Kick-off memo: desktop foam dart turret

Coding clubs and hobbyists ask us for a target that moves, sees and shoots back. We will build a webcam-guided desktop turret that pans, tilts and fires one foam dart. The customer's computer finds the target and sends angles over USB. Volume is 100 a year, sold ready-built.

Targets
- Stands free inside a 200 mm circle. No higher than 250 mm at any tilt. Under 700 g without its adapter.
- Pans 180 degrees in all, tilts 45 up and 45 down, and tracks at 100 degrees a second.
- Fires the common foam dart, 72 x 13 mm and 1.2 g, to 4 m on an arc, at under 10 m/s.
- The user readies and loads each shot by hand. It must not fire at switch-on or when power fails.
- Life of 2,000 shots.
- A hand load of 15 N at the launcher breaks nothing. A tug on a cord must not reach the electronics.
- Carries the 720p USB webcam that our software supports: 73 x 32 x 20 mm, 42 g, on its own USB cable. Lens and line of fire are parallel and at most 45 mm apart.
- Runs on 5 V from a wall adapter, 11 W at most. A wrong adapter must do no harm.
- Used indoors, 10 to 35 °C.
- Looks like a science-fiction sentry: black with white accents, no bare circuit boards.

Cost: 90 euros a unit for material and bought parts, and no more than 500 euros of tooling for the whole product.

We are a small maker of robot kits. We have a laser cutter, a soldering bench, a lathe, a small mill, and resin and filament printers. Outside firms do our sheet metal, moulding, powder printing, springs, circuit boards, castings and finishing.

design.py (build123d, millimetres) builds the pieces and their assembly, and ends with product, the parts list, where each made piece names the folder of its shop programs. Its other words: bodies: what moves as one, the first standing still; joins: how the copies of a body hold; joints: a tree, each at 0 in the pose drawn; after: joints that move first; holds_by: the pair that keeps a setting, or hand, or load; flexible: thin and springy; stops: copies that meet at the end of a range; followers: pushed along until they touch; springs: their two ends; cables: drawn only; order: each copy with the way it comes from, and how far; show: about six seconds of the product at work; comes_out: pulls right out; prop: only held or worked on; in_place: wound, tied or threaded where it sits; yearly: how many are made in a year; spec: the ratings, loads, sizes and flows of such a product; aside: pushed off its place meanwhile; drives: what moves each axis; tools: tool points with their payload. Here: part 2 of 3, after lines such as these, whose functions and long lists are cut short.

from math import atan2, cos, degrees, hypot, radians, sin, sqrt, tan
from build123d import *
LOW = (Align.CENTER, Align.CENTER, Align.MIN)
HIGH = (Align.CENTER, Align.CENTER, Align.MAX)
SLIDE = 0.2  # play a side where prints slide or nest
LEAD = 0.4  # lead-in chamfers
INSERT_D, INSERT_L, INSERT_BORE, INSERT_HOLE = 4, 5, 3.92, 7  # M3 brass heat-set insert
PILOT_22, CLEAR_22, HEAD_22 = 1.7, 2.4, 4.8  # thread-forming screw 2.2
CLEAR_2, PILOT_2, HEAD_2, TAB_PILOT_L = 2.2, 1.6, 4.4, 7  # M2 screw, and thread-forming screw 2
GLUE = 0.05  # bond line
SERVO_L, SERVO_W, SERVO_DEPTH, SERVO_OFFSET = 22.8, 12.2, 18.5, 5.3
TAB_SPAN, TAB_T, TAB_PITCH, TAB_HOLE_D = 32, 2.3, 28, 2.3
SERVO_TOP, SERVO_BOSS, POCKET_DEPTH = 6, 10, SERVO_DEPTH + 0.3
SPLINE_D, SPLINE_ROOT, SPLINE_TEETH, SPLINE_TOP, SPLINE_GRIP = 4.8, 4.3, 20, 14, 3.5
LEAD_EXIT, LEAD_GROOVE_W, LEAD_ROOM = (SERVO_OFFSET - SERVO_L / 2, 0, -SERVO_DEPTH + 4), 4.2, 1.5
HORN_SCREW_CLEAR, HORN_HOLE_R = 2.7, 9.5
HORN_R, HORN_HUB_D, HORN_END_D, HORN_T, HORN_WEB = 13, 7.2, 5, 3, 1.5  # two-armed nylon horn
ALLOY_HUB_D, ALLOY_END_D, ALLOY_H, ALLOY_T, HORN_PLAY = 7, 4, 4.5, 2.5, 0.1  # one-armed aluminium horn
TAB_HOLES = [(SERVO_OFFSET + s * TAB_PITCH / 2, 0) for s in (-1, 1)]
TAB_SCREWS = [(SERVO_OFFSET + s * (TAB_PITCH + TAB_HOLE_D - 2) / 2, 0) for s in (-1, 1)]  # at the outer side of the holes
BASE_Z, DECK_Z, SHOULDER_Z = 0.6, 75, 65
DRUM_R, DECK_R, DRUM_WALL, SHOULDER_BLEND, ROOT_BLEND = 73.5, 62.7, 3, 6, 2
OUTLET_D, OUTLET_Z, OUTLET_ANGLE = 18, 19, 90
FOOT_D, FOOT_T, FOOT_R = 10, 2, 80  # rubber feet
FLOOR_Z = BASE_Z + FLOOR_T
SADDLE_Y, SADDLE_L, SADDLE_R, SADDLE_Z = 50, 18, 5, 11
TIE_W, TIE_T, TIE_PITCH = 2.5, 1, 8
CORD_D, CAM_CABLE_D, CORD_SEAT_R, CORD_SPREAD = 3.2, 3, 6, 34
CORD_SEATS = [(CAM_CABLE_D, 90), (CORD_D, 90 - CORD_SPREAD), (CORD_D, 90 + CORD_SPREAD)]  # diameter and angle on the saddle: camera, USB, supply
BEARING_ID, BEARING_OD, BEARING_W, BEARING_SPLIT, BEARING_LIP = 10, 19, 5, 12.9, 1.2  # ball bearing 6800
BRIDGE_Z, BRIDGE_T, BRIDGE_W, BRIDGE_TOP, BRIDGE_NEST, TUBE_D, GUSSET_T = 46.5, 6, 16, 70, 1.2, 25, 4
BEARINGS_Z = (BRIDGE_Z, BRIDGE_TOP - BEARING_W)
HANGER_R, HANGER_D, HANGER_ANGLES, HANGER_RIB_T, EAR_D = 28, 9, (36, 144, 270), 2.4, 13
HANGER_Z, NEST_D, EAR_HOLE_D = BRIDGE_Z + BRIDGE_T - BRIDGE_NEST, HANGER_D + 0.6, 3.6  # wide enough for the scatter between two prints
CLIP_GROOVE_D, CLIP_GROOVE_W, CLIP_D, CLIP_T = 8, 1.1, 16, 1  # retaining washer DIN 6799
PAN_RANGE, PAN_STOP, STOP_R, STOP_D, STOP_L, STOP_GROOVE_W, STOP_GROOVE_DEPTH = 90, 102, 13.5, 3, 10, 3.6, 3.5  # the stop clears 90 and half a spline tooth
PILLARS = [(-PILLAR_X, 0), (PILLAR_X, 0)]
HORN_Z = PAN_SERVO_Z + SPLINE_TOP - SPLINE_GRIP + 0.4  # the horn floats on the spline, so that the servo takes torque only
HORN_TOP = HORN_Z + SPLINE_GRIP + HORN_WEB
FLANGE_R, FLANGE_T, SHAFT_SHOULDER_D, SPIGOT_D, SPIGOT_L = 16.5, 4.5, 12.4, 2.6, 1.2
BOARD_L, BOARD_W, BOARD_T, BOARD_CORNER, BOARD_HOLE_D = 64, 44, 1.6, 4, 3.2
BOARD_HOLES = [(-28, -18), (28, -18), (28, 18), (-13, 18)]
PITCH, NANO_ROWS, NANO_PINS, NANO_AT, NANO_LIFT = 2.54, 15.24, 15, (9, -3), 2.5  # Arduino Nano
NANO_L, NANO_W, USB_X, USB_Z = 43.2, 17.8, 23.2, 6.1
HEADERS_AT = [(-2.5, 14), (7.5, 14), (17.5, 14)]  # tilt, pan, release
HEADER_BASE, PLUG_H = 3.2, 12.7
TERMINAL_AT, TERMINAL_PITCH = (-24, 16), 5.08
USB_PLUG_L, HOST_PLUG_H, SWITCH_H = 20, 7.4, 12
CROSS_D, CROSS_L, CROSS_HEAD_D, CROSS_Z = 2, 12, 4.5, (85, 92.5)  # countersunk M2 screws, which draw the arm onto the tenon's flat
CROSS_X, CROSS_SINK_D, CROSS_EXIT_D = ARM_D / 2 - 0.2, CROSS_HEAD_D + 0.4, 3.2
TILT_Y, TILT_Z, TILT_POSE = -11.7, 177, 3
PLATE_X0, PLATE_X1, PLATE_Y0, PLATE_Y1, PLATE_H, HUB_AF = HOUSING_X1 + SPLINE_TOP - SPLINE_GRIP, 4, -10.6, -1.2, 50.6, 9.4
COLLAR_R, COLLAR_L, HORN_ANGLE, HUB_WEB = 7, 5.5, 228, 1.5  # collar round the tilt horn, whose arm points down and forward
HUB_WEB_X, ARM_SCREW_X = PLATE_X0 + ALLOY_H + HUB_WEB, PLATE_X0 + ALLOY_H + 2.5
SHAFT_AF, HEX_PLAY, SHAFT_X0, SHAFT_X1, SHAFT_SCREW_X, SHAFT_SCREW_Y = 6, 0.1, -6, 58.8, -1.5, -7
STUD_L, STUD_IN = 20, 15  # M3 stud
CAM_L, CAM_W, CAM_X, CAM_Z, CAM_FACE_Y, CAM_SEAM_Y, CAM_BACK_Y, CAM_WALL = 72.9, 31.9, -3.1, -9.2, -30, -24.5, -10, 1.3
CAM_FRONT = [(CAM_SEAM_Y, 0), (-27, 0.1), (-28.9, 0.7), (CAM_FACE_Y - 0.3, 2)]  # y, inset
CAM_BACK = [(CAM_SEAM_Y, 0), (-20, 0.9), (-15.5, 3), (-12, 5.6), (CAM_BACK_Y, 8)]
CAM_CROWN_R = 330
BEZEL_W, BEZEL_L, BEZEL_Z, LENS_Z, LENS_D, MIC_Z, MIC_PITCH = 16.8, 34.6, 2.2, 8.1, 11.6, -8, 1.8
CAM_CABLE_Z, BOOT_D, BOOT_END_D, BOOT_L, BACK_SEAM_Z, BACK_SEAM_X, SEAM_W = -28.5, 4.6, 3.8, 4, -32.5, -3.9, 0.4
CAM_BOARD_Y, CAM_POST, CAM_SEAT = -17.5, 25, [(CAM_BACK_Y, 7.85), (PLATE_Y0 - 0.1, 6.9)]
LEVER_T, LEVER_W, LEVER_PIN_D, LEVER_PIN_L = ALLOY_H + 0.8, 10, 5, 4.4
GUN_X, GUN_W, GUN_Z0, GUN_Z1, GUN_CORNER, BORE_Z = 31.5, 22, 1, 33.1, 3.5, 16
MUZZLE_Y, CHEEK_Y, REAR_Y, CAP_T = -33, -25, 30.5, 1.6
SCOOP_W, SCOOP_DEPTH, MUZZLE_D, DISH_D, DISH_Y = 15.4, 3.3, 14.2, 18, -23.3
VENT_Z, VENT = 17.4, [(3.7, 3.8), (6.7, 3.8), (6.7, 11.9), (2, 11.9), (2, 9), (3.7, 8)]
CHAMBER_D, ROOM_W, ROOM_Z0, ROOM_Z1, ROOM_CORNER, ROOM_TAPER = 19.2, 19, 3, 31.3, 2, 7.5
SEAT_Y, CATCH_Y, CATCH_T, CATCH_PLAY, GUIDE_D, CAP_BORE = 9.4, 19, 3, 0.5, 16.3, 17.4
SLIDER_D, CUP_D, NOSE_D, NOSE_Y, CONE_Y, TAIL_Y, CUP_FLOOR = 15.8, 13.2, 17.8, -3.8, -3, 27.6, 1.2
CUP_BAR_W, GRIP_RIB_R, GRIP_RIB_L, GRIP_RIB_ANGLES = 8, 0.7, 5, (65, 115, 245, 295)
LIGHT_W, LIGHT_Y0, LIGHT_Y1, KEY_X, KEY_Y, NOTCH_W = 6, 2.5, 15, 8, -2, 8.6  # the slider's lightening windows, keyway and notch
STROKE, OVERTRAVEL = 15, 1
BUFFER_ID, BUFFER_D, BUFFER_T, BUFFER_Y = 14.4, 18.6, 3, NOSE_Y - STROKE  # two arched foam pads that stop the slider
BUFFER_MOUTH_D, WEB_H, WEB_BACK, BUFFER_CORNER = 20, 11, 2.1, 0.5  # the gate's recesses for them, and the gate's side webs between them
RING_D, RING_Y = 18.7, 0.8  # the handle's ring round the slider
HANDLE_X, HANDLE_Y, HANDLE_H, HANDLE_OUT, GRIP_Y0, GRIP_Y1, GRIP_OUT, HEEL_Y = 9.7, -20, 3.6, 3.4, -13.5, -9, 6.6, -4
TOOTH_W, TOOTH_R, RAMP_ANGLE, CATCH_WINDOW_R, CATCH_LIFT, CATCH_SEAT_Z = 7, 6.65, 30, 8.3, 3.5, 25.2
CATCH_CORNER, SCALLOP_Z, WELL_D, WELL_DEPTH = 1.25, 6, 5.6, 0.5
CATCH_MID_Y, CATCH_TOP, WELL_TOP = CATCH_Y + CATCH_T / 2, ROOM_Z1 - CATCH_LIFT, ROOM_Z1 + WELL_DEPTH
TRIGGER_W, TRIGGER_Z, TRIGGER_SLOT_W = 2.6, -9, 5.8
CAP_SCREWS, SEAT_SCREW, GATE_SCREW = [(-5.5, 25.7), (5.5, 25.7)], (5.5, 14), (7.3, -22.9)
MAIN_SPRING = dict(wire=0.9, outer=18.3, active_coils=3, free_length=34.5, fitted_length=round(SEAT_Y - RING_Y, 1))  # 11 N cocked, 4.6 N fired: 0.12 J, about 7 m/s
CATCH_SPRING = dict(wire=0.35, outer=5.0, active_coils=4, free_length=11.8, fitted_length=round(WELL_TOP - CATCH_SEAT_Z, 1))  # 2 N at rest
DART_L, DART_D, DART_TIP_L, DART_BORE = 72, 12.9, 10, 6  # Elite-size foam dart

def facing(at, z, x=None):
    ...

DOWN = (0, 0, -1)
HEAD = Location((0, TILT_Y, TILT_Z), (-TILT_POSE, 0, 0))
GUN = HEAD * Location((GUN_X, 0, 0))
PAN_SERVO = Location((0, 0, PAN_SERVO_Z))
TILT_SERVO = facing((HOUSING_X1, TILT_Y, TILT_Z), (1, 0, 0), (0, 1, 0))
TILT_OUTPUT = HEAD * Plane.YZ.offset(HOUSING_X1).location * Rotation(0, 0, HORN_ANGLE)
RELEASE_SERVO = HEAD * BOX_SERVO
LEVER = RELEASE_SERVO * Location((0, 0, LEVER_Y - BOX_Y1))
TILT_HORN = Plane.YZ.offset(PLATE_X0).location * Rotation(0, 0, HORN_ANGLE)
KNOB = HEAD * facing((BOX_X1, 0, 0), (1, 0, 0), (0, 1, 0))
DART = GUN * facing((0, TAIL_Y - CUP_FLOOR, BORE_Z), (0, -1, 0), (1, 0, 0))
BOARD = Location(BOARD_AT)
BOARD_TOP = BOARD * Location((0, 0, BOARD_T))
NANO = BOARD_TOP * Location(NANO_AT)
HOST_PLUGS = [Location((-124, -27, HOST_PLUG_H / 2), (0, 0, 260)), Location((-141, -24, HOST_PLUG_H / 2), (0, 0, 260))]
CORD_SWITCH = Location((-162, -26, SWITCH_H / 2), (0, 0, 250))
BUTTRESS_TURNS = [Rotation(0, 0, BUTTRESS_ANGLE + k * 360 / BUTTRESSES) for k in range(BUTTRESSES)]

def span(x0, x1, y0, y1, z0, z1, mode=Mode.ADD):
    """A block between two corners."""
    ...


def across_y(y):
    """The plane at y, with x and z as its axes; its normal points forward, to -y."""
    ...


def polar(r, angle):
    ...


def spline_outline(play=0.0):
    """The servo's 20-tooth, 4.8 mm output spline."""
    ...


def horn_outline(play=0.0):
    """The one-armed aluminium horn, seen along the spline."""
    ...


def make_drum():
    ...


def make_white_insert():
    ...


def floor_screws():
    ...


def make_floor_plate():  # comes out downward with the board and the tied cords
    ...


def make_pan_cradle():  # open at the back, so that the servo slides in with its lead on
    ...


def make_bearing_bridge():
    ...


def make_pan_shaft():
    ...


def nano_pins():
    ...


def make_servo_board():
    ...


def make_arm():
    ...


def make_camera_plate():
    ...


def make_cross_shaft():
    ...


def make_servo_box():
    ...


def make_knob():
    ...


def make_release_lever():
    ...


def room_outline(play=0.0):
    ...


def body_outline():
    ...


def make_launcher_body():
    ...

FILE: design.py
def make_muzzle_gate():  # drops in behind the prongs and carries the buffers
    outline, bore, seat = body_outline(), MUZZLE_D / 2, BUFFER_Y - BUFFER_T
    with BuildPart() as gate:
        with BuildSketch(across_y(BUFFER_Y)) as face:
            with Locations((0, ROOM_Z0)):
                Rectangle(ROOM_W - 2 * SLIDE, GUN_Z1, align=(Align.CENTER, Align.MIN))
            chamfer(face.vertices().group_by(Axis.Y)[0], 0.6)
            add(outline, mode=Mode.INTERSECT)
        extrude(amount=BUFFER_Y - CHEEK_Y)
        with BuildSketch(Plane.XY.offset(BORE_Z)):  # the recess centres the buffers, and widens so that the handle's ring runs into it freely
            Polygon((0, CHEEK_Y), (DISH_D / 2, CHEEK_Y), (bore, DISH_Y), (bore, seat), (BUFFER_D / 2 + GLUE, seat), (BUFFER_MOUTH_D / 2, BUFFER_Y), (0, BUFFER_Y), align=None)
        revolve(axis=Axis((0, 0, BORE_Z), (0, 1, 0)), mode=Mode.SUBTRACT)
        # Side webs: they carry the blow to the prongs, key the buffers' feet, and stand back from the slider's nose
        with BuildSketch(across_y(BUFFER_Y - WEB_BACK)):
            with Locations((0, BORE_Z)):
                Rectangle(ROOM_W - 2 * SLIDE, WEB_H)
                Circle(bore, mode=Mode.SUBTRACT)
        extrude(amount=BUFFER_T - WEB_BACK)
        span(-GUN_W, GUN_W, BUFFER_Y - WEB_BACK, BUFFER_Y, BORE_Z - WEB_H / 2, BORE_Z + WEB_H / 2, Mode.SUBTRACT)
        with Locations((*GATE_SCREW, ROOM_Z0)):
            Cylinder(PILOT_2 / 2, 6.6, align=LOW, mode=Mode.SUBTRACT)
    return gate.part


def buffer_outline():
    """An arch about the bore, whose feet stand on the gate's side webs."""
    with BuildSketch() as outline:
        Circle(BUFFER_D / 2)
        Circle(BUFFER_ID / 2, mode=Mode.SUBTRACT)
        with Locations((0, WEB_H / 2 + GLUE)):
            Rectangle(BUFFER_D, BUFFER_D, align=(Align.CENTER, Align.MIN), mode=Mode.INTERSECT)
        fillet(outline.vertices().group_by(Axis.Y)[0], BUFFER_CORNER)
    return outline.sketch


def make_buffer():
    outline = buffer_outline()
    with BuildPart() as buffer:
        extrude(outline, BUFFER_T)
    return buffer.part


def make_rear_cap():
    outline, plug, face = body_outline(), room_outline(SLIDE), CATCH_Y + CATCH_T + CATCH_PLAY
    with BuildPart() as cap:
        with BuildSketch(across_y(REAR_Y)):
            add(outline)
        extrude(amount=CAP_T)
        # Plug, clear of the slider's tail, with a tongue that closes the trigger's slot and half of the spring's well
        with BuildSketch(across_y(REAR_Y - CAP_T)):
            add(plug)
            with Locations((0, GUN_Z0)):
                Rectangle(TRIGGER_SLOT_W - 2 * SLIDE, ROOM_Z0, align=(Align.CENTER, Align.MIN))
            with Locations((0, BORE_Z)):
                Circle(CAP_BORE / 2, mode=Mode.SUBTRACT)
                Rectangle(GUN_W, 7, mode=Mode.SUBTRACT)
        extrude(amount=REAR_Y - CAP_T - face)
        with Locations(Plane((0, face, BORE_Z), z_dir=(0, 1, 0))):
            Cone(CAP_BORE / 2 + LEAD, CAP_BORE / 2 - LEAD, 2 * LEAD, align=LOW, mode=Mode.SUBTRACT)
        with Locations((0, CATCH_MID_Y, BORE_Z)):
            Cylinder(WELL_D / 2, GUN_Z1, align=LOW, mode=Mode.SUBTRACT)
        with Locations(*[(x, y, ROOM_Z0) for x, y in CAP_SCREWS]):
            Cylinder(PILOT_2 / 2, BORE_Z - ROOM_Z0, align=LOW, mode=Mode.SUBTRACT)
        # Four hooked vents
        with BuildSketch(across_y(REAR_Y)) as vents:
            with Locations((0, VENT_Z)):
                for sx in (-1, 1):
                    for sz in (-1, 1):
                        Polygon(*[(sx * x, sz * z) for x, z in VENT][::sx * sz], align=None)
            fillet(vents.vertices(), 0.8)
        extrude(amount=3, mode=Mode.SUBTRACT)
    return cap.part


def make_spring_seat():
    outline = room_outline(SLIDE)
    with BuildPart() as seat:
        with BuildSketch(across_y(CATCH_Y)):
            add(outline)
            with Locations((0, BORE_Z)):
                Circle(GUIDE_D / 2, mode=Mode.SUBTRACT)
        extrude(amount=CATCH_Y - SEAT_Y)
        chamfer(seat.edges().filter_by(GeomType.CIRCLE).sort_by(SortBy.RADIUS)[-2:], 0.3)
        with Locations((0, CATCH_MID_Y, BORE_Z)):  # half of the catch spring's well
            Cylinder(WELL_D / 2, GUN_Z1, align=LOW, mode=Mode.SUBTRACT)
        with Locations((*SEAT_SCREW, ROOM_Z0)):
            Cylinder(PILOT_2 / 2, BORE_Z - ROOM_Z0, align=LOW, mode=Mode.SUBTRACT)
    return seat.part


def make_slider():  # greased outside
    cup, outside, nose, floor = CUP_D / 2, SLIDER_D / 2, NOSE_D / 2, TAIL_Y - CUP_FLOOR
    with BuildPart() as slider:
        with BuildSketch(Plane.XY.offset(BORE_Z)):
            Polygon((cup + LEAD, NOSE_Y), (nose, NOSE_Y), (nose, CONE_Y), (outside, CONE_Y + nose - outside), (outside, TAIL_Y - 1.5), (outside - 0.5, TAIL_Y),
                    (0, TAIL_Y), (0, floor), (cup, floor), (cup, NOSE_Y + LEAD), align=None)
        revolve(axis=Axis((0, 0, BORE_Z), (0, 1, 0)))
        # Keyway in the nose, which takes the handle's root and clocks it
        span(KEY_X - GLUE, NOSE_D, NOSE_Y, KEY_Y, BORE_Z - HANDLE_H / 2 - SLIDE, BORE_Z + HANDLE_H / 2 + SLIDE, Mode.SUBTRACT)
        # Vents on both sides of the bar that pushes the dart
        with BuildSketch(across_y(TAIL_Y)):
            with Locations((0, BORE_Z)):
                Circle(cup - 0.3)
                Rectangle(CUP_BAR_W, CUP_D, mode=Mode.SUBTRACT)
        extrude(amount=CUP_FLOOR, mode=Mode.SUBTRACT)
        # Four tapered ribs that press into the foam
        with Locations(Plane((0, floor, BORE_Z), x_dir=(1, 0, 0), z_dir=(0, -1, 0))):
            with Locations(*[polar(cup + 0.2, a) for a in GRIP_RIB_ANGLES]):
                Cone(GRIP_RIB_R, 0.15, GRIP_RIB_L, align=LOW)
        # Four pointed windows that lighten it, and the notch for the catch
        for side in (-1, 1):
            with BuildSketch(Plane((0, 0, BORE_Z), x_dir=(0, 1, 0), z_dir=(side, 0, 1))):
                half = LIGHT_W / 2
                Polygon((LIGHT_Y0, 0), (LIGHT_Y0 + half, -half), (LIGHT_Y1, -half), (LIGHT_Y1, half), (LIGHT_Y0 + half, half), align=None)
            extrude(amount=SLIDER_D, both=True, mode=Mode.SUBTRACT)
        span(-NOTCH_W / 2, NOTCH_W / 2, CATCH_Y - OVERTRAVEL - SLIDE, CATCH_Y + CATCH_T, BORE_Z, GUN_Z1, Mode.SUBTRACT)
    return slider.part


def make_cocking_handle():
    """Its ring lies between the main spring and the slider's nose, so that neither cocking nor the shot loads the glue."""
    wall, bore = GUN_W / 2, SLIDER_D / 2 + GLUE
    with BuildPart() as handle:
        with BuildSketch(Plane.XY.offset(BORE_Z)):
            Polygon((NOSE_D / 2, CONE_Y), (RING_D / 2, CONE_Y), (RING_D / 2, RING_Y), (bore, RING_Y), (bore, CONE_Y + NOSE_D / 2 - bore), align=None)
        revolve(axis=Axis((0, 0, BORE_Z), (0, 1, 0)))
        with BuildSketch(Plane.XY.offset(BORE_Z)):
            Polygon((KEY_X, RING_Y), (KEY_X, NOSE_Y), (RING_D / 2, NOSE_Y), (HANDLE_X, NOSE_Y - 0.8), (HANDLE_X, HANDLE_Y), (wall + HANDLE_OUT, HANDLE_Y), (wall + HANDLE_OUT, GRIP_Y0),
                    (wall + GRIP_OUT, GRIP_Y0), (wall + GRIP_OUT, GRIP_Y1), (wall + HANDLE_OUT - 0.4, GRIP_Y1), (wall + HANDLE_OUT - 0.4, HEEL_Y), (wall + 0.6, RING_Y), align=None)
        extrude(amount=HANDLE_H / 2, both=True)
    return handle.part


def catch_outline():
    """The catch with its trigger and the seat of its spring, in x and z; inside corners are round for the cutter."""
    half, notch = ROOM_W / 2 - 0.15, CATCH_SPRING["outer"] / 2 + CATCH_CORNER
    with BuildSketch() as outline:
        with Locations((0, ROOM_Z0)):
            RectangleRounded(2 * half, CATCH_TOP - ROOM_Z0, ROOM_CORNER + 0.2, align=(Align.CENTER, Align.MIN))
            Rectangle(TRIGGER_W, ROOM_Z0 - TRIGGER_Z, align=(Align.CENTER, Align.MAX))
        fillet(outline.vertices().sort_by_distance((0, ROOM_Z0))[:2], CATCH_CORNER)
        with Locations((0, CATCH_SEAT_Z)):
            RectangleRounded(2 * notch, GUN_Z1, CATCH_CORNER, align=(Align.CENTER, Align.MIN), mode=Mode.SUBTRACT)
    return outline.sketch


def catch_window():
    """The catch's window round the slider, with the hollow tooth and a scallop on each side of it."""
    with BuildSketch() as window:
        with Locations((0, BORE_Z - CATCH_LIFT / 2)):
            SlotCenterToCenter(CATCH_LIFT, 2 * CATCH_WINDOW_R, rotation=90)
        with Locations((0, BORE_Z)):
            Rectangle(TOOTH_W + 2 * CATCH_CORNER, GUN_Z1, align=(Align.CENTER, Align.MIN), mode=Mode.SUBTRACT)
            Circle(TOOTH_R)
        with Locations(*[(s * (TOOTH_W / 2 + CATCH_CORNER), BORE_Z + SCALLOP_Z / 2) for s in (-1, 1)]):
            SlotCenterToCenter(SCALLOP_Z, 2 * CATCH_CORNER, rotation=90)
    return window.sketch


def make_catch():  # its faces are greased
    outline, window, slope = catch_outline(), catch_window(), tan(radians(RAMP_ANGLE))
    with BuildPart() as catch:
        with BuildSketch(across_y(CATCH_Y + CATCH_T)):
            add(outline)
            add(window, mode=Mode.SUBTRACT)
        extrude(amount=CATCH_T)
        # The tooth is square behind, and ramped in front so that the slider lifts it when it is cocked
        with Locations(Plane((0, CATCH_Y, BORE_Z), z_dir=(0, 1, 0))):
            Cone(SLIDER_D / 2, SLIDER_D / 2 - CATCH_T * slope, CATCH_T, align=LOW, mode=Mode.SUBTRACT)
    return catch.part


def coil(spring):
    with BuildPart() as tube:
        with BuildSketch():
            Circle(spring["outer"] / 2)
            Circle(spring["outer"] / 2 - spring["wire"], mode=Mode.SUBTRACT)
        extrude(amount=spring["fitted_length"])
    return tube.part


def make_main_spring():
    return coil(MAIN_SPRING)


def make_catch_spring():
    return coil(CATCH_SPRING)


# ---------------------------------------------------------------- bought units

def make_servo_case():
    with BuildPart() as case:
        with Locations((SERVO_OFFSET, 0, -SERVO_DEPTH)):
            Box(SERVO_L, SERVO_W, SERVO_DEPTH + SERVO_TOP, align=LOW)
        fillet(case.edges().filter_by(Axis.Z), 0.8)
        with BuildSketch():
            with Locations((SERVO_OFFSET, 0)):
                RectangleRounded(TAB_SPAN, SERVO_W, 0.8)
            with Locations(*TAB_HOLES):
                Circle(TAB_HOLE_D / 2, mode=Mode.SUBTRACT)
            with Locations(*[(SERVO_OFFSET + s * (TAB_SPAN / 2 - 0.5), 0) for s in (-1, 1)]):
                Rectangle(2, 1.1, mode=Mode.SUBTRACT)
        extrude(amount=TAB_T)
        with BuildSketch(Plane.XY.offset(SERVO_TOP)):
            Circle(SERVO_W / 2 - 0.1)
            with Locations((6.2, 0)):
                Circle(2.7)
        extrude(amount=SERVO_BOSS - SERVO_TOP)
        with Locations((0, 0, SERVO_BOSS)):
            Cylinder(SPLINE_D / 2 + 0.03, 8, align=HIGH, mode=Mode.SUBTRACT)
    return case.part


def make_servo_output():
    with BuildPart() as output:
        with Locations((0, 0, SERVO_BOSS)):
            Cylinder(SPLINE_D / 2, 8, align=HIGH)
        with BuildSketch(Plane.XY.offset(SERVO_BOSS)):
            Polygon(*spline_outline(), align=None)
        extrude(amount=SPLINE_TOP - SERVO_BOSS)
        with Locations((0, 0, SPLINE_TOP)):
            Cylinder(1.25, 5, align=HIGH, mode=Mode.SUBTRACT)
    return output.part


def make_pan_horn():
    tip, top = HORN_R - HORN_END_D / 2, SPLINE_GRIP + HORN_WEB
    with BuildPart() as horn:
        with BuildSketch(Plane.XY.offset(top)):
            Polygon((-tip, -HORN_END_D / 2), (0, -3.2), (tip, -HORN_END_D / 2), (tip, HORN_END_D / 2), (0, 3.2), (-tip, HORN_END_D / 2), align=None)
            Circle(HORN_HUB_D / 2)
            with Locations((-tip, 0), (tip, 0)):
                Circle(HORN_END_D / 2)
            with Locations((-HORN_HOLE_R, 0), (HORN_HOLE_R, 0)):
                Circle(PILOT_22 / 2, mode=Mode.SUBTRACT)
        extrude(amount=-HORN_T)
        Cylinder(HORN_HUB_D / 2, top - HORN_T, align=LOW)
        with BuildSketch():
            Polygon(*spline_outline(0.02), align=None)
        extrude(amount=SPLINE_GRIP, mode=Mode.SUBTRACT)
        Cylinder(HORN_SCREW_CLEAR / 2, top, align=LOW, mode=Mode.SUBTRACT)
    return horn.part


def make_alloy_horn():
    outline = horn_outline()
    with BuildPart() as horn:
        with BuildSketch(Plane.XY.offset(ALLOY_H)):
            add(outline)
            with Locations((HORN_HOLE_R, 0)):
                Circle(1, mode=Mode.SUBTRACT)
        extrude(amount=-ALLOY_T)
        Cylinder(ALLOY_HUB_D / 2, ALLOY_H - ALLOY_T, align=LOW)
        with BuildSketch():
            Polygon(*spline_outline(0.02), align=None)
        extrude(amount=SPLINE_GRIP, mode=Mode.SUBTRACT)
        Cylinder(HORN_SCREW_CLEAR / 2, ALLOY_H, align=LOW, mode=Mode.SUBTRACT)
    return horn.part


def webcam_outline(inset):
    """The webcam's rounded oblong, in x and z."""
    cube_root = lambda v: (abs(v) ** (2 / 3)) * (1 if v > 0 else -1)
    rim = [polar(1, a) for a in (0, 8, 25, 45, 65, 82, 90, 98, 115, 135, 155, 172, 180, 188, 205, 225, 245, 262, 270, 278, 295, 315, 335, 352)]
    with BuildSketch() as outline:
        with BuildLine():
            Spline(*[(CAM_X + (CAM_W / 2 - inset) * cube_root(round(c, 6)), CAM_Z + (CAM_L / 2 - inset) * cube_root(round(s, 6))) for c, s in rim], periodic=True)
        make_face()
    return outline.sketch


def webcam_body(rows):
    """A shell's form, lofted through rows of y and inset."""
    outlines = [(y, webcam_outline(inset)) for y, inset in rows]
    with BuildPart() as body:
        for y, outline in outlines:
            with BuildSketch(across_y(y)):
                add(outline)
        loft()
    return body.part


def make_webcam_front():
    skin, hollow = webcam_body(CAM_FRONT), webcam_body([(CAM_SEAM_Y + 0.5, CAM_WALL), (-26.8, CAM_WALL + 0.3)])
    with BuildPart() as front:
        add(skin)
        with Locations((CAM_X, CAM_FACE_Y + CAM_CROWN_R, CAM_Z)):
            Cylinder(CAM_CROWN_R, 2 * CAM_W, rotation=(0, 90, 0), mode=Mode.INTERSECT)
        add(hollow, mode=Mode.SUBTRACT)
        with BuildSketch(across_y(CAM_FACE_Y - 1)):  # seam round the bezel
            with Locations((CAM_X, BEZEL_Z)):
                SlotOverall(BEZEL_L, BEZEL_W, rotation=90)
                SlotOverall(BEZEL_L - 1, BEZEL_W - 1, rotation=90, mode=Mode.SUBTRACT)
            with Locations((CAM_X, LENS_Z + 8.4)):
                SlotOverall(6, 1.4)
        extrude(amount=-2.9, mode=Mode.SUBTRACT)
        with Locations(Plane((CAM_X, CAM_FACE_Y, LENS_Z), z_dir=(0, 1, 0))):
            Cone(LENS_D / 2 + 0.4, 3.6, 3.3, align=LOW, mode=Mode.SUBTRACT)
        with Locations(Plane((CAM_X, CAM_FACE_Y - 1, MIC_Z), z_dir=(0, 1, 0))):
            with GridLocations(MIC_PITCH, MIC_PITCH, 3, 3):
                Cylinder(0.5, 5, align=LOW, mode=Mode.SUBTRACT)
    return front.part


def make_webcam_back():
    skin = webcam_body(CAM_BACK)
    hollow = webcam_body([(CAM_SEAM_Y - 0.5, CAM_WALL), *[(y - 0.5, inset + CAM_WALL) for y, inset in CAM_BACK[1:3]], (CAM_BACK_Y - 2, 7.3)])
    with BuildPart() as back:
        add(skin)
        add(hollow, mode=Mode.SUBTRACT)
        with Locations(*[Plane((CAM_X, CAM_BACK_Y - 1, CAM_Z + s * CAM_POST), z_dir=(0, -1, 0)) for s in (-1, 1)]):  # posts for the board
            Cylinder(2.4, CAM_BACK_Y - 1 - CAM_BOARD_Y, align=LOW)
        # Seams of the cable's cover, and the cable's boot
        span(CAM_X - CAM_W, CAM_X + CAM_W, CAM_BACK_Y - SEAM_W, CAM_BACK_Y, BACK_SEAM_Z - SEAM_W / 2, BACK_SEAM_Z + SEAM_W / 2, Mode.SUBTRACT)
        span(BACK_SEAM_X - SEAM_W / 2, BACK_SEAM_X + SEAM_W / 2, CAM_BACK_Y - SEAM_W, CAM_BACK_Y, BACK_SEAM_Z, CAM_CABLE_Z, Mode.SUBTRACT)
        with Locations(Plane((CAM_X, CAM_BACK_Y, CAM_CABLE_Z), z_dir=(0, 1, 0))):
            Cone(BOOT_D / 2, BOOT_END_D / 2, BOOT_L, align=LOW)
            Cylinder(CAM_CABLE_D / 2 + 0.05, 2 * BOOT_L, mode=Mode.SUBTRACT)
    return back.part


def make_webcam_board():
    with BuildPart() as board:
        with BuildSketch(across_y(CAM_BOARD_Y)):
            with Locations((CAM_X, CAM_Z)):
                SlotOverall(59, 21, rotation=90)
        extrude(amount=1.2)
        with Locations(Plane((CAM_X, CAM_BOARD_Y - 1.2, 0), x_dir=(1, 0, 0), z_dir=(0, -1, 0))):
            with Locations((0, MIC_Z)):
                Cylinder(3, 4, align=LOW)  # microphone
            with Locations((0, MIC_Z - 13)):
                Box(7, 7, 1, align=LOW)  # USB video processor
    return board.part


def make_webcam_lens():
    with BuildPart() as lens:
        with Locations(Plane((CAM_X, CAM_BOARD_Y - 1.2, LENS_Z), x_dir=(1, 0, 0), z_dir=(0, -1, 0))):
            Box(11, 11, 3.5, align=LOW)
            Cylinder(4.4, 7.9, align=LOW)
            with Locations((0, 0, 5.4)):
                Sphere(3.5)
    return lens.part


def make_dart():
    with BuildPart() as dart:
        with BuildSketch():
            Circle(DART_D / 2)
            Circle(DART_BORE / 2, mode=Mode.SUBTRACT)
        extrude(amount=DART_L - DART_TIP_L)
    return dart.part


def make_dart_tip():
    with BuildPart() as tip:
        Cone(DART_D / 2, DART_D / 2 - 0.8, DART_TIP_L, align=LOW)
        fillet(tip.edges().sort_by(Axis.Z)[-1], 2)
        Cylinder(DART_BORE / 2, 4, align=HIGH)
        with Locations((-DART_D / 2, 0, 4.5)):
            Cylinder(0.6, 4, rotation=(0, 90, 0), mode=Mode.SUBTRACT)
    return tip.part


def make_controller():
    top = NANO_LIFT + 1.6
    with BuildPart() as nano:
        with Locations((0, 0, NANO_LIFT)):
            Box(NANO_L, NANO_W, 1.6, align=LOW)
        with GridLocations(0, NANO_ROWS, 1, 2):
            Box(NANO_PINS * PITCH, 2.5, NANO_LIFT, align=LOW)
        with Locations(*[(x, y, -3) for x, y in nano_pins()]):
            Box(0.64, 0.64, 8.2, align=LOW)
        with Locations((3, 0, top)):
            Box(7, 7, 1, rotation=(0, 0, 45), align=LOW)
        with Locations((-7, 0, top)):
            Box(3.5, 6, 2, align=LOW)
        span(USB_X - 9, USB_X, -3.9, 3.9, top, top + 4)  # USB mini-B socket
        span(USB_X - 6.5, USB_X, -3.45, 3.45, USB_Z - 1.55, USB_Z + 1.55, Mode.SUBTRACT)
    return nano.part


def make_usb_plug():  # USB mini-B
    with BuildPart() as plug:
        span(0.5, USB_PLUG_L, -5, 5, -3.5, 3.5)
        fillet(plug.edges().filter_by(Axis.X), 1.5)
        span(-6.5, 0.5, -3.47, 3.47, -1.57, 1.57)
    return plug.part


def make_servo_header():  # 2.54 mm friction-lock header
    with BuildPart() as header:
        span(-3.8, 3.8, -2.9, 2.9, 0, HEADER_BASE)
        span(-2.5, 2.5, -2.9, -2, 0, 11.7)
        with Locations((0, 0, -3.4)):
            with GridLocations(PITCH, 0, 3, 1):
                Box(0.64, 0.64, 14.2, align=LOW)
    return header.part


def make_servo_plug():
    with BuildPart() as plug:
        span(-3.9, 3.9, -2, 2.4, 0, PLUG_H)
        for s in (-1, 1):
            span(s * 2.8, s * 3.9, -2.8, -2, 0, 8)
        with GridLocations(PITCH, 0, 3, 1):
            Box(0.6, 0.6, 8, align=LOW, mode=Mode.SUBTRACT)
    return plug.part


def make_supply_terminal():
    with BuildPart() as terminal:
        with BuildSketch(Plane.YZ):
            Polygon((-5.2, 0), (4.6, 0), (4.6, 8), (2.8, 13.8), (-3.2, 13.8), (-5.2, 8), align=None)
        extrude(amount=TERMINAL_PITCH, both=True)
        with GridLocations(TERMINAL_PITCH, 0, 2, 1):
            Cylinder(0.45, 3.5, align=HIGH)
            with Locations((0, 0, 13.8)):
                Cylinder(1.8, 3, align=HIGH, mode=Mode.SUBTRACT)
            with Locations((0, 3, 4)):
                Box(3, 4, 3.4, mode=Mode.SUBTRACT)
    return terminal.part


def make_cable_tie():  # drawn tight round the saddle's crown and the three cords
    with BuildSketch() as bundle:
        with BuildLine():
            Line((-SADDLE_R, 0), (SADDLE_R, 0))
            for d, angle in CORD_SEATS:
                CenterArc(polar(CORD_SEAT_R, angle), d / 2, angle - 90, 180)
        make_hull()
    with BuildPart() as tie:
        with BuildSketch(Plane.XZ):
            add(bundle.sketch)
            offset(amount=TIE_T)
            add(bundle.sketch, mode=Mode.SUBTRACT)
        extrude(amount=TIE_W / 2, both=True)
        span(SADDLE_R + 0.2, SADDLE_R + 4, -2.2, 2.2, 0.5, 4.5)
    return tie.part


def make_host_plug():  # USB-A
    with BuildPart() as plug:
        span(0, 22, -7.5, 7.5, -HOST_PLUG_H / 2, HOST_PLUG_H / 2)
        fillet(plug.edges().filter_by(Axis.X), 2)
        span(22, 34, -6, 6, -2.25, 2.25)
    return plug.part


def make_cord_switch():  # rocker switch with a 5.5 x 2.1 socket for the adapter
    with BuildPart() as switch:
        span(0, 38, -8, 8, -SWITCH_H / 2, SWITCH_H / 2)
        fillet(switch.edges().filter_by(Axis.Z), 4)
        with Locations((16, 0, SWITCH_H / 2)):
            Box(12, 8, 4, rotation=(0, 10, 0))
        with Locations(Plane.YZ.offset(38)):
            Cylinder(2.8, 9, align=HIGH, mode=Mode.SUBTRACT)
    return switch.part


# ---------------------------------------------------------------- standard parts

def turned(*outline):
    with BuildPart() as part:
        with BuildSketch(Plane.XZ):
            Polygon(*outline, align=None)
        revolve(axis=Axis.Z)
    return part.part


def pan_head_screw(d, length, head_d, head_h, point):
    r = d / 2
    with BuildPart() as screw:
        with BuildSketch(Plane.XZ):
            Polygon((0, -length), (r * (0.2 if point > 1 else 0.77), -length), (r, point - length), (r, 0), (head_d / 2, 0), (head_d / 2, head_h / 2), (0.31 * head_d, head_h), (0, head_h), align=None)
        revolve(axis=Axis.Z)
        with Locations((0, 0, head_h)):
            for turn in (0, 90):
                Box(d, d / 4, head_h / 2, rotation=(0, 0, turn), align=HIGH, mode=Mode.SUBTRACT)
    return screw.part


def countersunk_screw(d, length, head_d, point):
    r = d / 2
    return turned((0, -length), (r * (0.1 if point > 1 else 0.8), -length), (r, point - length), (r, r - head_d / 2), (head_d / 2, 0), (0, 0))


def ring(inner_d, outer_d, z0, z1):
    return turned((inner_d / 2, z0), (outer_d / 2, z0), (outer_d / 2, z1), (inner_d / 2, z1))


def retaining_washer():
    with BuildPart() as washer:
        with BuildSketch():
            Circle(CLIP_D / 2)
            Circle(CLIP_GROOVE_D / 2, mode=Mode.SUBTRACT)
            Rectangle(CLIP_D, 0.87 * CLIP_GROOVE_D, align=(Align.MIN, Align.CENTER), mode=Mode.SUBTRACT)
        extrude(amount=CLIP_T)
    return washer.part


if __name__ == "__main__":
    white_insert, servo_case, servo_output, alloy_horn = make_white_insert(), make_servo_case(), make_servo_output(), make_alloy_horn()
    header, plug, tie, host_plug = make_servo_header(), make_servo_plug(), make_cable_tie(), make_host_plug()
    buffer = make_buffer()
    foot = turned((0, -FOOT_T), (FOOT_D / 2 - 0.8, -FOOT_T), (FOOT_D / 2, 0), (0, 0))
    insert = ring(3, INSERT_D, -INSERT_L, 0)
    inner_ring, outer_ring = ring(BEARING_ID, BEARING_SPLIT, 0, BEARING_W), ring(BEARING_SPLIT + 0.1, BEARING_OD, 0, BEARING_W)
    floor_screw = countersunk_screw(3, 8, 6.72, 0.3)
    servo_screw = pan_head_screw(2, 8, 3.8, 1.66, 1.6)
    long_screw = pan_head_screw(2.2, 9.5, 4.2, 1.83, 1.76)
    board_screw = pan_head_screw(2.9, 9.5, 5.5, 2.41, 2.32)
    horn_screw = pan_head_screw(2.5, 6, 5, 2.1, 0.3)
    arm_screw = pan_head_screw(2, 5, 4, 1.6, 0.24)
    bridge_screw = pan_head_screw(3, 10, 5.6, 2.4, 0.36)
    launcher_screw = countersunk_screw(2, 8, 4, 2.4)
    cross_screw = countersunk_screw(CROSS_D, CROSS_L, CROSS_HEAD_D, 0.2)
    stud = turned((0, -STUD_L), (1.5, -STUD_L), (1.5, 0), (0, 0))

    dowel = turned((0, 0), (STOP_D / 2 - 0.3, 0), (STOP_D / 2, 0.3), (STOP_D / 2, STOP_L - 0.3), (STOP_D / 2 - 0.3, STOP_L), (0, STOP_L))
    hangers = [polar(HANGER_R, a) for a in HANGER_ANGLES]
    assembly = Compound(children=[
        Location() * make_drum(),  # Drum-1
        *[turn * white_insert for turn in BUTTRESS_TURNS],  # White insert
        *[turn * Location((FOOT_R, 0, FOOT_T)) * foot for turn in BUTTRESS_TURNS],  # Rubber foot
        Location() * make_floor_plate(),  # Floor plate-1
        *[facing((*at, FLOOR_Z), DOWN) * insert for at in floor_screws()],  # Brass insert
        *[facing((*at, HANGER_Z), DOWN) * insert for at in hangers],  # Brass insert
        *[Location((*at, BRIDGE_Z)) * insert for at in PILLARS],  # Brass insert
        *[facing((*at, BASE_Z + 0.04), DOWN) * floor_screw for at in floor_screws()],  # Floor screw
        Location() * make_pan_cradle(),  # Pan cradle-1
        *[place * servo_case for place in (PAN_SERVO, TILT_SERVO, RELEASE_SERVO)],  # Servo case
        *[place * servo_output for place in (PAN_SERVO, TILT_OUTPUT, RELEASE_SERVO)],  # Servo output
        *[place * Location((x, y, TAB_T)) * servo_screw for place in (PAN_SERVO, TILT_SERVO, RELEASE_SERVO) for x, y in TAB_SCREWS],  # Servo screw
        *[Location((s * HORN_HOLE_R, 0, HORN_TOP + FLANGE_T)) * long_screw for s in (-1, 1)],  # Flange screw
        Location((0, 0, HORN_Z)) * make_pan_horn(),  # Pan horn-1
        Location() * make_pan_shaft(),  # Pan shaft-1
        Location((0, -STOP_R, HORN_TOP)) * dowel,  # Stop dowel-1
        *[Location((0, 0, z)) * inner_ring for z in BEARINGS_Z],  # Bearing inner ring
        *[Location((0, 0, z)) * outer_ring for z in BEARINGS_Z],  # Bearing outer ring
        Location((0, 0, BRIDGE_TOP)) * retaining_washer(),  # Shaft clip-1
        Location() * make_bearing_bridge(),  # Bearing bridge-1
        *[Location((*at, BRIDGE_Z + BRIDGE_T)) * bridge_screw for at in PILLARS],  # Bridge screw
        *[facing((*at, BRIDGE_Z), DOWN) * bridge_screw for at in hangers],  # Bridge screw
        BOARD * make_servo_board(),  # Servo board-1
        *[BOARD_TOP * Location(at) * board_screw for at in BOARD_HOLES],  # Board screw
        NANO * make_controller(),  # Controller-1
        NANO * Location((USB_X, 0, USB_Z)) * make_usb_plug(),  # USB plug-1
        *[BOARD_TOP * Location(at) * header for at in HEADERS_AT],  # Servo header
        *[BOARD_TOP * Location((*at, HEADER_BASE)) * plug for at in HEADERS_AT],  # Servo plug
        BOARD_TOP * Location(TERMINAL_AT) * make_supply_terminal(),  # Supply terminal-1
        *[Location((0, SADDLE_Y + s * TIE_PITCH / 2, SADDLE_Z)) * tie for s in (-1, 1)],  # Cable tie
        *[place * host_plug for place in HOST_PLUGS],  # Host plug
        CORD_SWITCH * make_cord_switch(),  # Cord switch-1
        Location() * make_arm(),  # Arm-1
        *[facing((CROSS_X, 0, z), (1, 0, 0)) * cross_screw for z in CROSS_Z],  # Cross screw
        *[place * alloy_horn for place in (HEAD * TILT_HORN, LEVER)],  # Alloy horn
        HEAD * make_camera_plate(),  # Camera plate-1
        HEAD * facing((ARM_SCREW_X, *polar(HORN_HOLE_R, HORN_ANGLE)), (1, 0, 0)) * arm_screw,  # Horn arm screw-1
        HEAD * facing((HUB_WEB_X, 0, 0), (1, 0, 0)) * horn_screw,  # Horn screw-1
        HEAD * make_cross_shaft(),  # Cross shaft-1
        HEAD * facing((SHAFT_SCREW_X, SHAFT_SCREW_Y, 0), (0, -1, 0)) * long_screw,  # Plate screw-1
        HEAD * make_webcam_back(),  # Webcam back-1
        HEAD * make_webcam_front(),  # Webcam front-1
        HEAD * make_webcam_board(),  # Webcam board-1
        HEAD * make_webcam_lens(),  # Webcam lens-1
        HEAD * make_servo_box(),  # Servo box-1
        HEAD * facing((SHAFT_X1 - STUD_IN + STUD_L, 0, 0), (1, 0, 0)) * stud,  # Stud-1
        KNOB * make_knob(),  # Knob-1
        KNOB * Rotation(180, 0, 0) * insert,  # Brass insert-11
        LEVER * make_release_lever(),  # Release lever-1
        LEVER * Location((0, 0, LEVER_T)) * horn_screw,  # Horn screw-2
        GUN * make_launcher_body(),  # Launcher body-1
        GUN * make_muzzle_gate(),  # Muzzle gate-1
        *[GUN * facing((0, BUFFER_Y, BORE_Z), (0, -1, 0), (s, 0, 0)) * buffer for s in (1, -1)],  # Buffer
        GUN * make_slider(),  # Slider-1
        GUN * make_cocking_handle(),  # Cocking handle-1
        GUN * facing((0, RING_Y, BORE_Z), (0, 1, 0)) * make_main_spring(),  # Main spring-1
        GUN * make_spring_seat(),  # Spring seat-1
        GUN * make_catch(),  # Catch-1
        GUN * Location((0, CATCH_MID_Y, CATCH_SEAT_Z)) * make_catch_spring(),  # Catch spring-1
        GUN * make_rear_cap(),  # Rear cap-1
        *[GUN * facing((x, y, GUN_Z0 + 0.05), DOWN) * launcher_screw for x, y in (*CAP_SCREWS, SEAT_SCREW, GATE_SCREW)],  # Cap screw
        DART * make_dart(),  # Dart-1
        DART * Location((0, 0, DART_L - DART_TIP_L)) * make_dart_tip(),  # Dart tip-1
    ])

# ---------------------------------------------------------------- product
def at(place, x, y, z):
    """A point of a placed frame, in the product's."""
    return [round(v, 3) for v in (place * Location((x, y, z))).position]


def way(place, x, y, z):
    """A direction of a placed frame, in the product's."""
    return [round(v, 5) for v in (place * Location((x, y, z))).position - place.position]


def copies(name, *numbers):
    return [f"{name}-{n}" for n in numbers]


def printed(folder, material="PLA", finish="#25282b plastic"):
    return {"folder": folder, "material": material, "finish": finish}


FORWARD, BACK, UP, UNDER, RIGHT, LEFT = way(HEAD, 0, -1, 0), way(HEAD, 0, 1, 0), way(HEAD, 0, 0, 1), way(HEAD, 0, 0, -1), [1, 0, 0], [-1, 0, 0]
ABOVE, BELOW = [0, 0, 1], [0, 0, -1]
PARK_ANGLE, FIRE_ANGLE, TILT_RANGE, DART_FLIGHT = -35, 10, 45, 130
HALF_TOOTH = 180 / SPLINE_TEETH
SERVO = "MG90S micro servo, metal gears 320:1, potentiometer, 4.8 to 6 V 0.7 A, 0.18 N m"
WEBCAM = "USB webcam 720p, C270 pattern, without its clip, 5 V 0.2 A"
DART_NAME = "foam dart 72 x 13"
BLACK = "#1c1d1f plastic"
DRUM_INSERTS = copies("Brass insert", 1, 2, 3, 4, 5, 6, 7, 8)
WEBCAM_PARTS = ["Webcam back-1", "Webcam board-1", "Webcam lens-1", "Webcam front-1"]

WIRE_D, WIRE_COLOURS = 1.2, ("#f29a0e plastic", "#d92a12 plastic", "#4a2418 plastic")  # pulse, plus, ground
SLEEVED = (BLACK, BLACK, BLACK)  # a lead in black braided sleeve from servo to plug, drawn as three black strands


def headings(points):
    """The way a cable runs at each of its points."""
    steps = [Vector(b) - Vector(a) for a, b in zip(points, points[1:])]
    ways = [steps[0], *(a / a.length ** 2 + b / b.length ** 2 for a, b in zip(steps, steps[1:])), steps[-1]]
    return [heading.normalized() for heading in ways]


def cord(d, finish, route, ways=None):
    """A round cable through (body, point) pairs."""
    ways = ways or headings([point for _, point in route])
    return {"d": d, "finish": finish, "through": [[body, [round(v, 2) for v in point], [round(v, 3) for v in heading]] for (body, point), heading in zip(route, ways)]}


def servo_lead(route, header, colours=WIRE_COLOURS):
    """A servo's flat lead as three wires: (body, point, the side of its pulse wire), then down into its plug."""
    top = BOARD_T + HEADER_BASE + PLUG_H
    route = route + [("base", at(BOARD, *HEADERS_AT[header], top + rise), RIGHT) for rise in (5, 0)]
    ways = headings([point for _, point, _ in route])
    sides = [(Vector(side) - heading * heading.dot(Vector(side))).normalized() for (_, _, side), heading in zip(route, ways)]
    pitches = [WIRE_D] * (len(route) - 2) + [PITCH] * 2
    return [cord(WIRE_D, colour, [(body, Vector(point) + side * pitch * k) for (body, point, _), side, pitch in zip(route, sides, pitches)], ways) for k, colour in zip((1, 0, -1), colours)]


def lead_root(body, servo, side, straight=6):
    x, y, z = LEAD_EXIT
    return [(body, at(servo, x - out, y, z), side) for out in (0, straight)]


def into(plug):
    return [("base", at(plug, x, 0, 0)) for x in (-5, 0)]


def over_saddle(seat):
    x, z = polar(CORD_SEAT_R, CORD_SEATS[seat][1])
    return [("base", (x, SADDLE_Y + y, SADDLE_Z + z)) for y in (-SADDLE_L / 2 - 3, -TIE_PITCH, 0, TIE_PITCH)] + [("base", (x * 1.1, DRUM_R, OUTLET_Z))]


TILT_LEAD = lead_root("arm", TILT_SERVO, ABOVE) + [
    ("arm", (-33, -41, 167), (0, -0.6, 0.8)), ("arm", (-26.5, -54, 152), (0.3, -0.9, 0.3)), ("arm", (-23, -57, 137), (0.5, -0.8, 0)), ("arm", (-22.5, -51, 124), (1, -0.3, 0)),
    ("arm", (-22.5, -39, 117), (0.6, 0, 0.8)), ("arm", (-25, -16, 110), (0.2, 0.2, 1)), ("base", (-20, 2, 101), (0.6, 0.2, 0.8)), ("base", (-11, 16, 87), (0.9, 0.2, 0.2)),
    ("base", (-8.5, 20, 73), (1, 0.3, 0)), ("base", (-9, 23, 59), (1, 0.2, 0)), ("base", (-11, 28, 46), (0.8, 0.5, 0)), ("base", (-24, 30, 38), (0.1, 1, 0)), ("base", (-43, 22, 37), (-0.6, 0.8, 0)),
    ("base", (-54, 4, 37), LEFT), ("base", (-52, -18, 38), (-0.9, -0.4, 0)), ("base", (-39, -31, 39), (-0.3, -0.9, 0)), ("base", (-24, -32, 40.5), (0.4, -0.9, 0)), ("base", (-16, -24, 39), (0.9, -0.4, 0))]
PAN_LEAD = lead_root("base", PAN_SERVO, ABOVE, 4) + [
    ("base", (-17, 3, 9.5), ABOVE), ("base", (-22, 9.5, 14), (0.3, -0.4, 0.9)), ("base", (-29, 13, 22), (0.6, -0.3, 0.7)), ("base", (-41, 8, 28), (0.2, 0, 1)), ("base", (-49, -7, 30), ABOVE), ("base", (-46, -27, 32), ABOVE),
    ("base", (-30, -41, 35), ABOVE), ("base", (-12, -38, 37), (0.4, -0.2, 0.9)), ("base", (-4.5, -25, 39.5), RIGHT)]
RELEASE_LEAD = lead_root("head", RELEASE_SERVO, UP) + [
    ("head", (71, -25, 158), (0.6, 0, 0.8)), ("arm", (80, -21, 141), (0.3, 1, 0)), ("arm", (77, -17, 125), (-0.5, 0.8, 0.2)), ("arm", (65, -14, 113), (-0.3, 0.4, 0.9)), ("arm", (40, -16, 108), ABOVE),
    ("base", (16, -17, 105), ABOVE), ("base", (-1, -13.5, 102), ABOVE), ("base", (-10, -2, 96), (-0.4, 0.3, 0.9)), ("base", (-9.5, 10, 86), (-0.9, 0.3, 0.3)), ("base", (-7.5, 15, 73), LEFT),
    ("base", (-5.5, 17.5, 62), LEFT), ("base", (1, 21, 49), (-0.7, 0.7, 0)), ("base", (13, 27, 39), (-0.2, 1, 0)), ("base", (33, 24, 37), (0.3, 0.7, -0.6)), ("base", (48, 9, 37), BELOW),
    ("base", (47, -13, 38), (-0.6, 0.3, -0.7)), ("base", (32, -29, 39), (-0.3, 0.9, -0.2)), ("base", (16, -32, 40.5), (0.4, 0.9, 0)), ("base", (7, -24, 39), (0.9, 0.4, 0))]
CAMERA_CABLE = [("head", at(HEAD, CAM_X, y, CAM_CABLE_Z)) for y in (CAM_BOARD_Y, CAM_BACK_Y + BOOT_L)] + [
    ("head", (5, 3, 139)), ("arm", (13, 19, 126)), ("base", (13, 28, 110)), ("base", (7, 26, 91)), ("base", (-1.3, 20.8, 76)), ("base", (-2, 25, 62)), ("base", (-7, 39, 52)), ("base", (-23, 49, 43)), ("base", (-38, 40, 34)), ("base", (-33, 24, 28)), ("base", (-15, 18, 25)), ("base", (-2, 26, 20)),
    *over_saddle(0), ("base", (-6, 96, 20)), ("base", (-42, 113, 18)), ("base", (-77, 107, 20)), ("base", (-94, 74, 16)), ("base", (-103, 40, 8)), ("base", (-105, 12, 2)), ("base", (-116, -8, 2.5)), *into(HOST_PLUGS[0])]
USB_CABLE = [("base", at(NANO, USB_X + USB_PLUG_L + out, 0, USB_Z)) for out in (0, 0.5)] + [
    ("base", (46, -35.2, 18)), ("base", (51.5, -31.5, 18.5)), ("base", (55.5, -22, 20)), ("base", (54, -7, 23)), ("base", (46, 10, 23)), ("base", (30, 19, 19)), ("base", (14, 23.5, 17)), ("base", (5.5, 30.5, 16)),
    *over_saddle(1), ("base", (-3, 105, 21)), ("base", (-31, 130, 23)), ("base", (-72, 132, 32)), ("base", (-103, 125, 34)), ("base", (-110, 99, 28)), ("base", (-113, 59, 18)), ("base", (-113, 27, 9)), ("base", (-120, 7, 6.5)), ("base", (-133, -5, 6)), *into(HOST_PLUGS[1])]
SUPPLY_CABLE = [("base", at(BOARD_TOP, TERMINAL_AT[0], TERMINAL_AT[1] + out, 4)) for out in (4.6, 12)] + [
    ("base", (-35, 11, 15)), ("base", (-26, 20, 15)), ("base", (-14, 24, 15.5)), ("base", (-5.5, 30.5, 16)),
    *over_saddle(2), ("base", (-18, 91, 16)), ("base", (-55, 97, 11)), ("base", (-78, 103, 7)), ("base", (-100, 92, 2)), ("base", (-108, 72, 2)), ("base", (-109, 42, 2)), ("base", (-111, 17, 2)), ("base", (-121, 5, 2)), ("base", (-136, -4, 2)), ("base", (-150, -11, 3.5)), *into(CORD_SWITCH)]
CABLES = [*servo_lead(TILT_LEAD, 0, SLEEVED), *servo_lead(PAN_LEAD, 1), *servo_lead(RELEASE_LEAD, 2, SLEEVED),
          cord(CAM_CABLE_D, "black rubber", CAMERA_CABLE), cord(CORD_D, "black rubber", USB_CABLE), cord(CORD_D, "black rubber", SUPPLY_CABLE)]

product = {
    "name": "Sentinel foam dart turret robot",
    "yearly": 100,
    "pieces": {
        "Drum": printed("drum"),
        "White insert": printed("white_insert", finish="white plastic"),
        "Floor plate": printed("floor_plate"),
        "Pan cradle": printed("pan_cradle"),
        "Bearing bridge": printed("bearing_bridge", "PETG"),
        "Pan shaft": {"folder": "pan_shaft", "material": "aluminium 6061-T6", "finish": "black anodised"},
        "Arm": printed("arm"),
        "Camera plate": printed("camera_plate", "PETG"),
        "Cross shaft": printed("cross_shaft", "PETG"),
        "Servo box": printed("servo_box"),
        "Knob": printed("knob"),
        "Release lever": printed("release_lever", "PETG"),
        "Launcher body": printed("launcher_body"),
        "Muzzle gate": printed("muzzle_gate"),
        "Buffer": {"folder": "buffer", "material": "foam", "finish": "black foam"},  # cellular polyurethane buffer sheet, 550 kg/m3
        "Rear cap": printed("rear_cap"),
        "Spring seat": printed("spring_seat"),
        "Slider": printed("slider", "PETG"),
        "Cocking handle": printed("cocking_handle", "PETG"),
        "Catch": {"folder": "catch", "material": "acetal (POM)", "finish": BLACK},
        "Main spring": {"folder": "main_spring", "material": "spring steel", "finish": "steel"},
        "Catch spring": {"folder": "catch_spring", "material": "spring steel", "finish": "steel"},
        "Servo board": {"folder": "servo_board", "material": "FR4", "finish": "green"},
        "Servo case": {"bought": SERVO, "finish": BLACK, "material": "ABS", "grams": 12.4},
        "Servo output": {"bought": SERVO, "finish": "brass", "material": "brass C360", "grams": 1,
                         "threads": [{"male": False, "d": 2.5, "pitch": 0.45, "from": [0, 0, SPLINE_TOP], "to": [0, 0, SPLINE_TOP - 5]}]},
        "Pan horn": {"bought": "two-armed horn for a 20-tooth 4.8 mm spline", "finish": BLACK, "material": "PA6", "grams": 0.5},
        "Alloy horn": {"bought": "one-armed aluminium horn for a 20-tooth 4.8 mm spline, tapped M2", "finish": "black anodised", "material": "aluminium 6061-T6", "grams": 0.6,
                       "threads": [{"male": False, "d": 2, "pitch": 0.4, "from": [HORN_HOLE_R, 0, ALLOY_H], "to": [HORN_HOLE_R, 0, ALLOY_H - ALLOY_T]}]},
        "Shaft clip": {"bought": "DIN6799 8"},
        "Stop dowel": {"bought": "ISO2338 3x10"},
        "Bearing inner ring": {"bought": "BEARING 6800"},
        "Bearing outer ring": {"bought": "BEARING 6800"},
        "Webcam back": {"bought": WEBCAM, "finish": BLACK, "material": "ABS", "grams": 20},
        "Webcam front": {"bought": WEBCAM, "finish": "#2e3338 plastic", "material": "ABS", "grams": 12},
        "Webcam board": {"bought": WEBCAM, "finish": "green paint", "material": "FR4", "grams": 8},
        "Webcam lens": {"bought": WEBCAM, "finish": "#08090a plastic", "material": "PC", "grams": 2},
        "Dart": {"bought": DART_NAME, "finish": "#0b55b5 plastic", "material": "foam", "grams": 0.4, "prop": True},
        "Dart tip": {"bought": DART_NAME, "finish": "#ff4a12 plastic", "material": "TPE", "grams": 0.8, "prop": True},
        "Controller": {"bought": "Arduino Nano v3 module, 5 V 0.05 A", "finish": "#12608a paint", "material": "FR4", "grams": 7},
        "USB plug": {"bought": "USB mini-B plug, moulded on its cable", "finish": BLACK, "material": "PVC", "grams": 3},
        "Servo header": {"bought": "Molex KK 254 header, 3-way, 4 A", "finish": "white plastic", "material": "PA6", "grams": 0.4},
        "Servo plug": {"bought": "Molex KK 254 polarised plug, 3-way, 4 A", "finish": BLACK, "material": "PA6", "grams": 0.5},
        "Supply terminal": {"bought": "screw terminal MKDS 1,5/2-5,08, 17 A", "finish": "#2f9a4a plastic", "material": "PA6", "grams": 3},
        "Host plug": {"bought": "USB-A plug, moulded on its cable", "finish": BLACK, "material": "PVC", "grams": 5},
        "Cord switch": {"bought": "in-line rocker switch 5 A with DC socket 5.5 x 2.1, moulded on its cable", "finish": BLACK, "material": "PVC", "grams": 8},
        "Cable tie": {"bought": "cable tie 2.5 x 100", "finish": BLACK, "material": "PA6", "grams": 0.2, "flexible": True},
        "Rubber foot": {"bought": "FOOT 10x2"},
        "Brass insert": {"bought": "INSERT M3x5"},
        "Floor screw": {"bought": "ISO10642 M3x8"},
        "Bridge screw": {"bought": "ISO7045 M3x10"},
        "Board screw": {"bought": "TAPPING 2.9x9.5"},
        "Servo screw": {"bought": "TAPPING 2x8"},
        "Flange screw": {"bought": "TAPPING 2.2x9.5"},
        "Plate screw": {"bought": "TAPPING 2.2x9.5"},
        "Horn screw": {"bought": "ISO7045 M2.5x6"},
        "Horn arm screw": {"bought": "ISO7045 M2x5"},
        "Cap screw": {"bought": "WOOD 2x8", "finish": "blackened steel"},
        "Cross screw": {"bought": "ISO10642 M2x12", "finish": "blackened steel"},
        "Stud": {"bought": "ROD M3x20"},
    },
    "bodies": {
        "base": ["Drum-1"],
        "arm": ["Arm-1", "Pan shaft-1", "Stop dowel-1", "Shaft clip-1", "Pan horn-1", "Servo output-1", *copies("Bearing inner ring", 1, 2), "Servo case-2", *copies("Servo screw", 3, 4),
                *copies("Flange screw", 1, 2), *copies("Cross screw", 1, 2)],
        "head": ["Camera plate-1", "Servo output-2", "Alloy horn-1", "Horn screw-1", "Horn arm screw-1", "Cross shaft-1", "Plate screw-1", *WEBCAM_PARTS, "Servo box-1", "Stud-1", "Knob-1", "Brass insert-11",
                 "Servo case-3", *copies("Servo screw", 5, 6), "Launcher body-1", "Muzzle gate-1", *copies("Buffer", 1, 2), "Spring seat-1", "Rear cap-1", *copies("Cap screw", 1, 2, 3, 4), "Main spring-1", "Catch spring-1"],
        "lever": ["Release lever-1", "Servo output-3", "Alloy horn-2", "Horn screw-2"],
        "catch": ["Catch-1"],
        "slider": ["Slider-1", "Cocking handle-1"],
        "dart": ["Dart-1", "Dart tip-1"],
    },
    "joins": [
        *[[name, "Drum-1", "glue"] for name in copies("White insert", 1, 2, 3, 4, 5) + copies("Rubber foot", 1, 2, 3, 4, 5)],
        # The knurled brass inserts are melted in with an iron, not pressed cold
        *[[name, "Drum-1", "press"] for name in DRUM_INSERTS],
        *[[name, "Pan cradle-1", "press"] for name in copies("Brass insert", 9, 10)],
        ["Brass insert-11", "Knob-1", "press"],
        *[[name, "Bearing bridge-1", "press"] for name in copies("Bearing outer ring", 1, 2)],
        *[[name, "Pan shaft-1", "glue"] for name in copies("Bearing inner ring", 1, 2)],  # medium retaining compound, so that they don't creep on the aluminium
        ["Stop dowel-1", "Pan shaft-1", "press"],
        *[[name, "Servo board-1", "solder"] for name in ["Controller-1", "Supply terminal-1", *copies("Servo header", 1, 2, 3)]],
        # The plugs are pushed on by hand and held by their contacts and friction locks
        *[[f"Servo plug-{n}", f"Servo header-{n}", "press"] for n in (1, 2, 3)],
        ["USB plug-1", "Controller-1", "press"],
        *[[name, "Floor plate-1", "tie"] for name in copies("Cable tie", 1, 2)],
        ["Stud-1", "Cross shaft-1", "glue"],
        ["Webcam back-1", "Camera plate-1", "glue"],  # acrylic tape, in its seat
        ["Launcher body-1", "Servo box-1", "glue"],
        *[[name, "Muzzle gate-1", "glue"] for name in copies("Buffer", 1, 2)],
        ["Cocking handle-1", "Slider-1", "glue"],
    ],
    "joints": [
        {"name": "pan", "type": "hinge", "on": "base", "moves": "arm", "at": [0, 0, BEARINGS_Z[1]], "axis": ABOVE, "range": [-PAN_RANGE, PAN_RANGE]},
        {"name": "tilt", "type": "hinge", "on": "arm", "moves": "head", "at": [PLATE_X0, TILT_Y, TILT_Z], "axis": LEFT, "range": [-TILT_RANGE - TILT_POSE, TILT_RANGE - TILT_POSE]},
        {"name": "release", "type": "hinge", "on": "head", "moves": "lever", "at": at(LEVER, 0, 0, 0), "axis": BACK, "range": [PARK_ANGLE - HALF_TOOTH, FIRE_ANGLE]},
        {"name": "catch", "type": "slide", "on": "head", "moves": "catch", "at": at(GUN, 0, CATCH_MID_Y, BORE_Z), "axis": UP, "range": [0, CATCH_LIFT]},
        {"name": "slider", "type": "slide", "on": "head", "moves": "slider", "at": at(GUN, 0, SEAT_Y, BORE_Z), "axis": FORWARD, "range": [-OVERTRAVEL, STROKE],
         "after": {"release": FIRE_ANGLE}, "holds_by": ["Catch-1", "Slider-1"]},
        {"name": "dart", "type": "slide", "on": "slider", "moves": "dart", "at": at(DART, 0, 0, 0), "axis": FORWARD, "range": [0, DART_FLIGHT], "comes_out": True, "holds_by": ["Dart-1", "Slider-1"]},
    ],
    "stops": [
        {"joint": "slider", "at": STROKE, "between": ["Slider-1", "Buffer-1"]},
        {"joint": "slider", "at": -OVERTRAVEL, "between": ["Cocking handle-1", "Launcher body-1"]},
    ],
    "followers": [{"joint": "catch", "between": ["Catch-1", "Release lever-1"], "toward": -1}],
    "springs": [
        {"copy": "Main spring-1", "from": ["head", at(GUN, 0, SEAT_Y, BORE_Z)], "to": ["slider", at(GUN, 0, RING_Y, BORE_Z)]},
        {"copy": "Catch spring-1", "from": ["head", at(GUN, 0, CATCH_MID_Y, WELL_TOP)], "to": ["catch", at(GUN, 0, CATCH_MID_Y, CATCH_SEAT_Z)]},
    ],
    # Peak is the stall torque at 4.8 V. None has a brake: without power the gears hold the head, and the catch stays down.
    "drives": [{"joint": joint, "by": [f"Servo case-{n}", f"Servo output-{n}"], "rated": 0.06, "peak": 0.18, "speed": 500} for n, joint in enumerate(("pan", "tilt", "release"), 1)],
    "tools": [{"on": "Launcher body-1", "at": at(GUN, 0, CHEEK_Y, BORE_Z), "payload_kg": 0.002}],
    # Rail 5 V: 5.1 V 3 A wall adapter, cord switch (the stop: it cuts all three servos), supply cable, terminal J1, fuse F1 (holds 1.5 A, trips by 3 A),
    # then Q3 and Q5, which stay off if the adapter is reversed or gives over 6 V.
    # Rail servo 5 V, 0.8 A in work and 2.1 A for the moment that all three start: through Q1, which stays off until the controller arms it on D2.
    # Tilt, pan and release servos (each with its driver and potentiometer inside): headers J2, J3, J4, pulses from A5, A3, A0, by their three-wire leads.
    # The servos' leads are lengthened where needed and crimped into polarised plugs; the camera's cable has a spare loop in the drum.
    # The tilt and release leads get their sleeve when the servo is seated, before the plug is crimped on: the pocket passes only a bare lead.
    # Controller: 5 V, 0.05 A from Q5 through a Schottky diode, or from its USB cable, which also brings the aiming angles.
    # Webcam: 5 V, 0.2 A and video by its own USB cable, straight to the computer outside.
    "cables": CABLES,
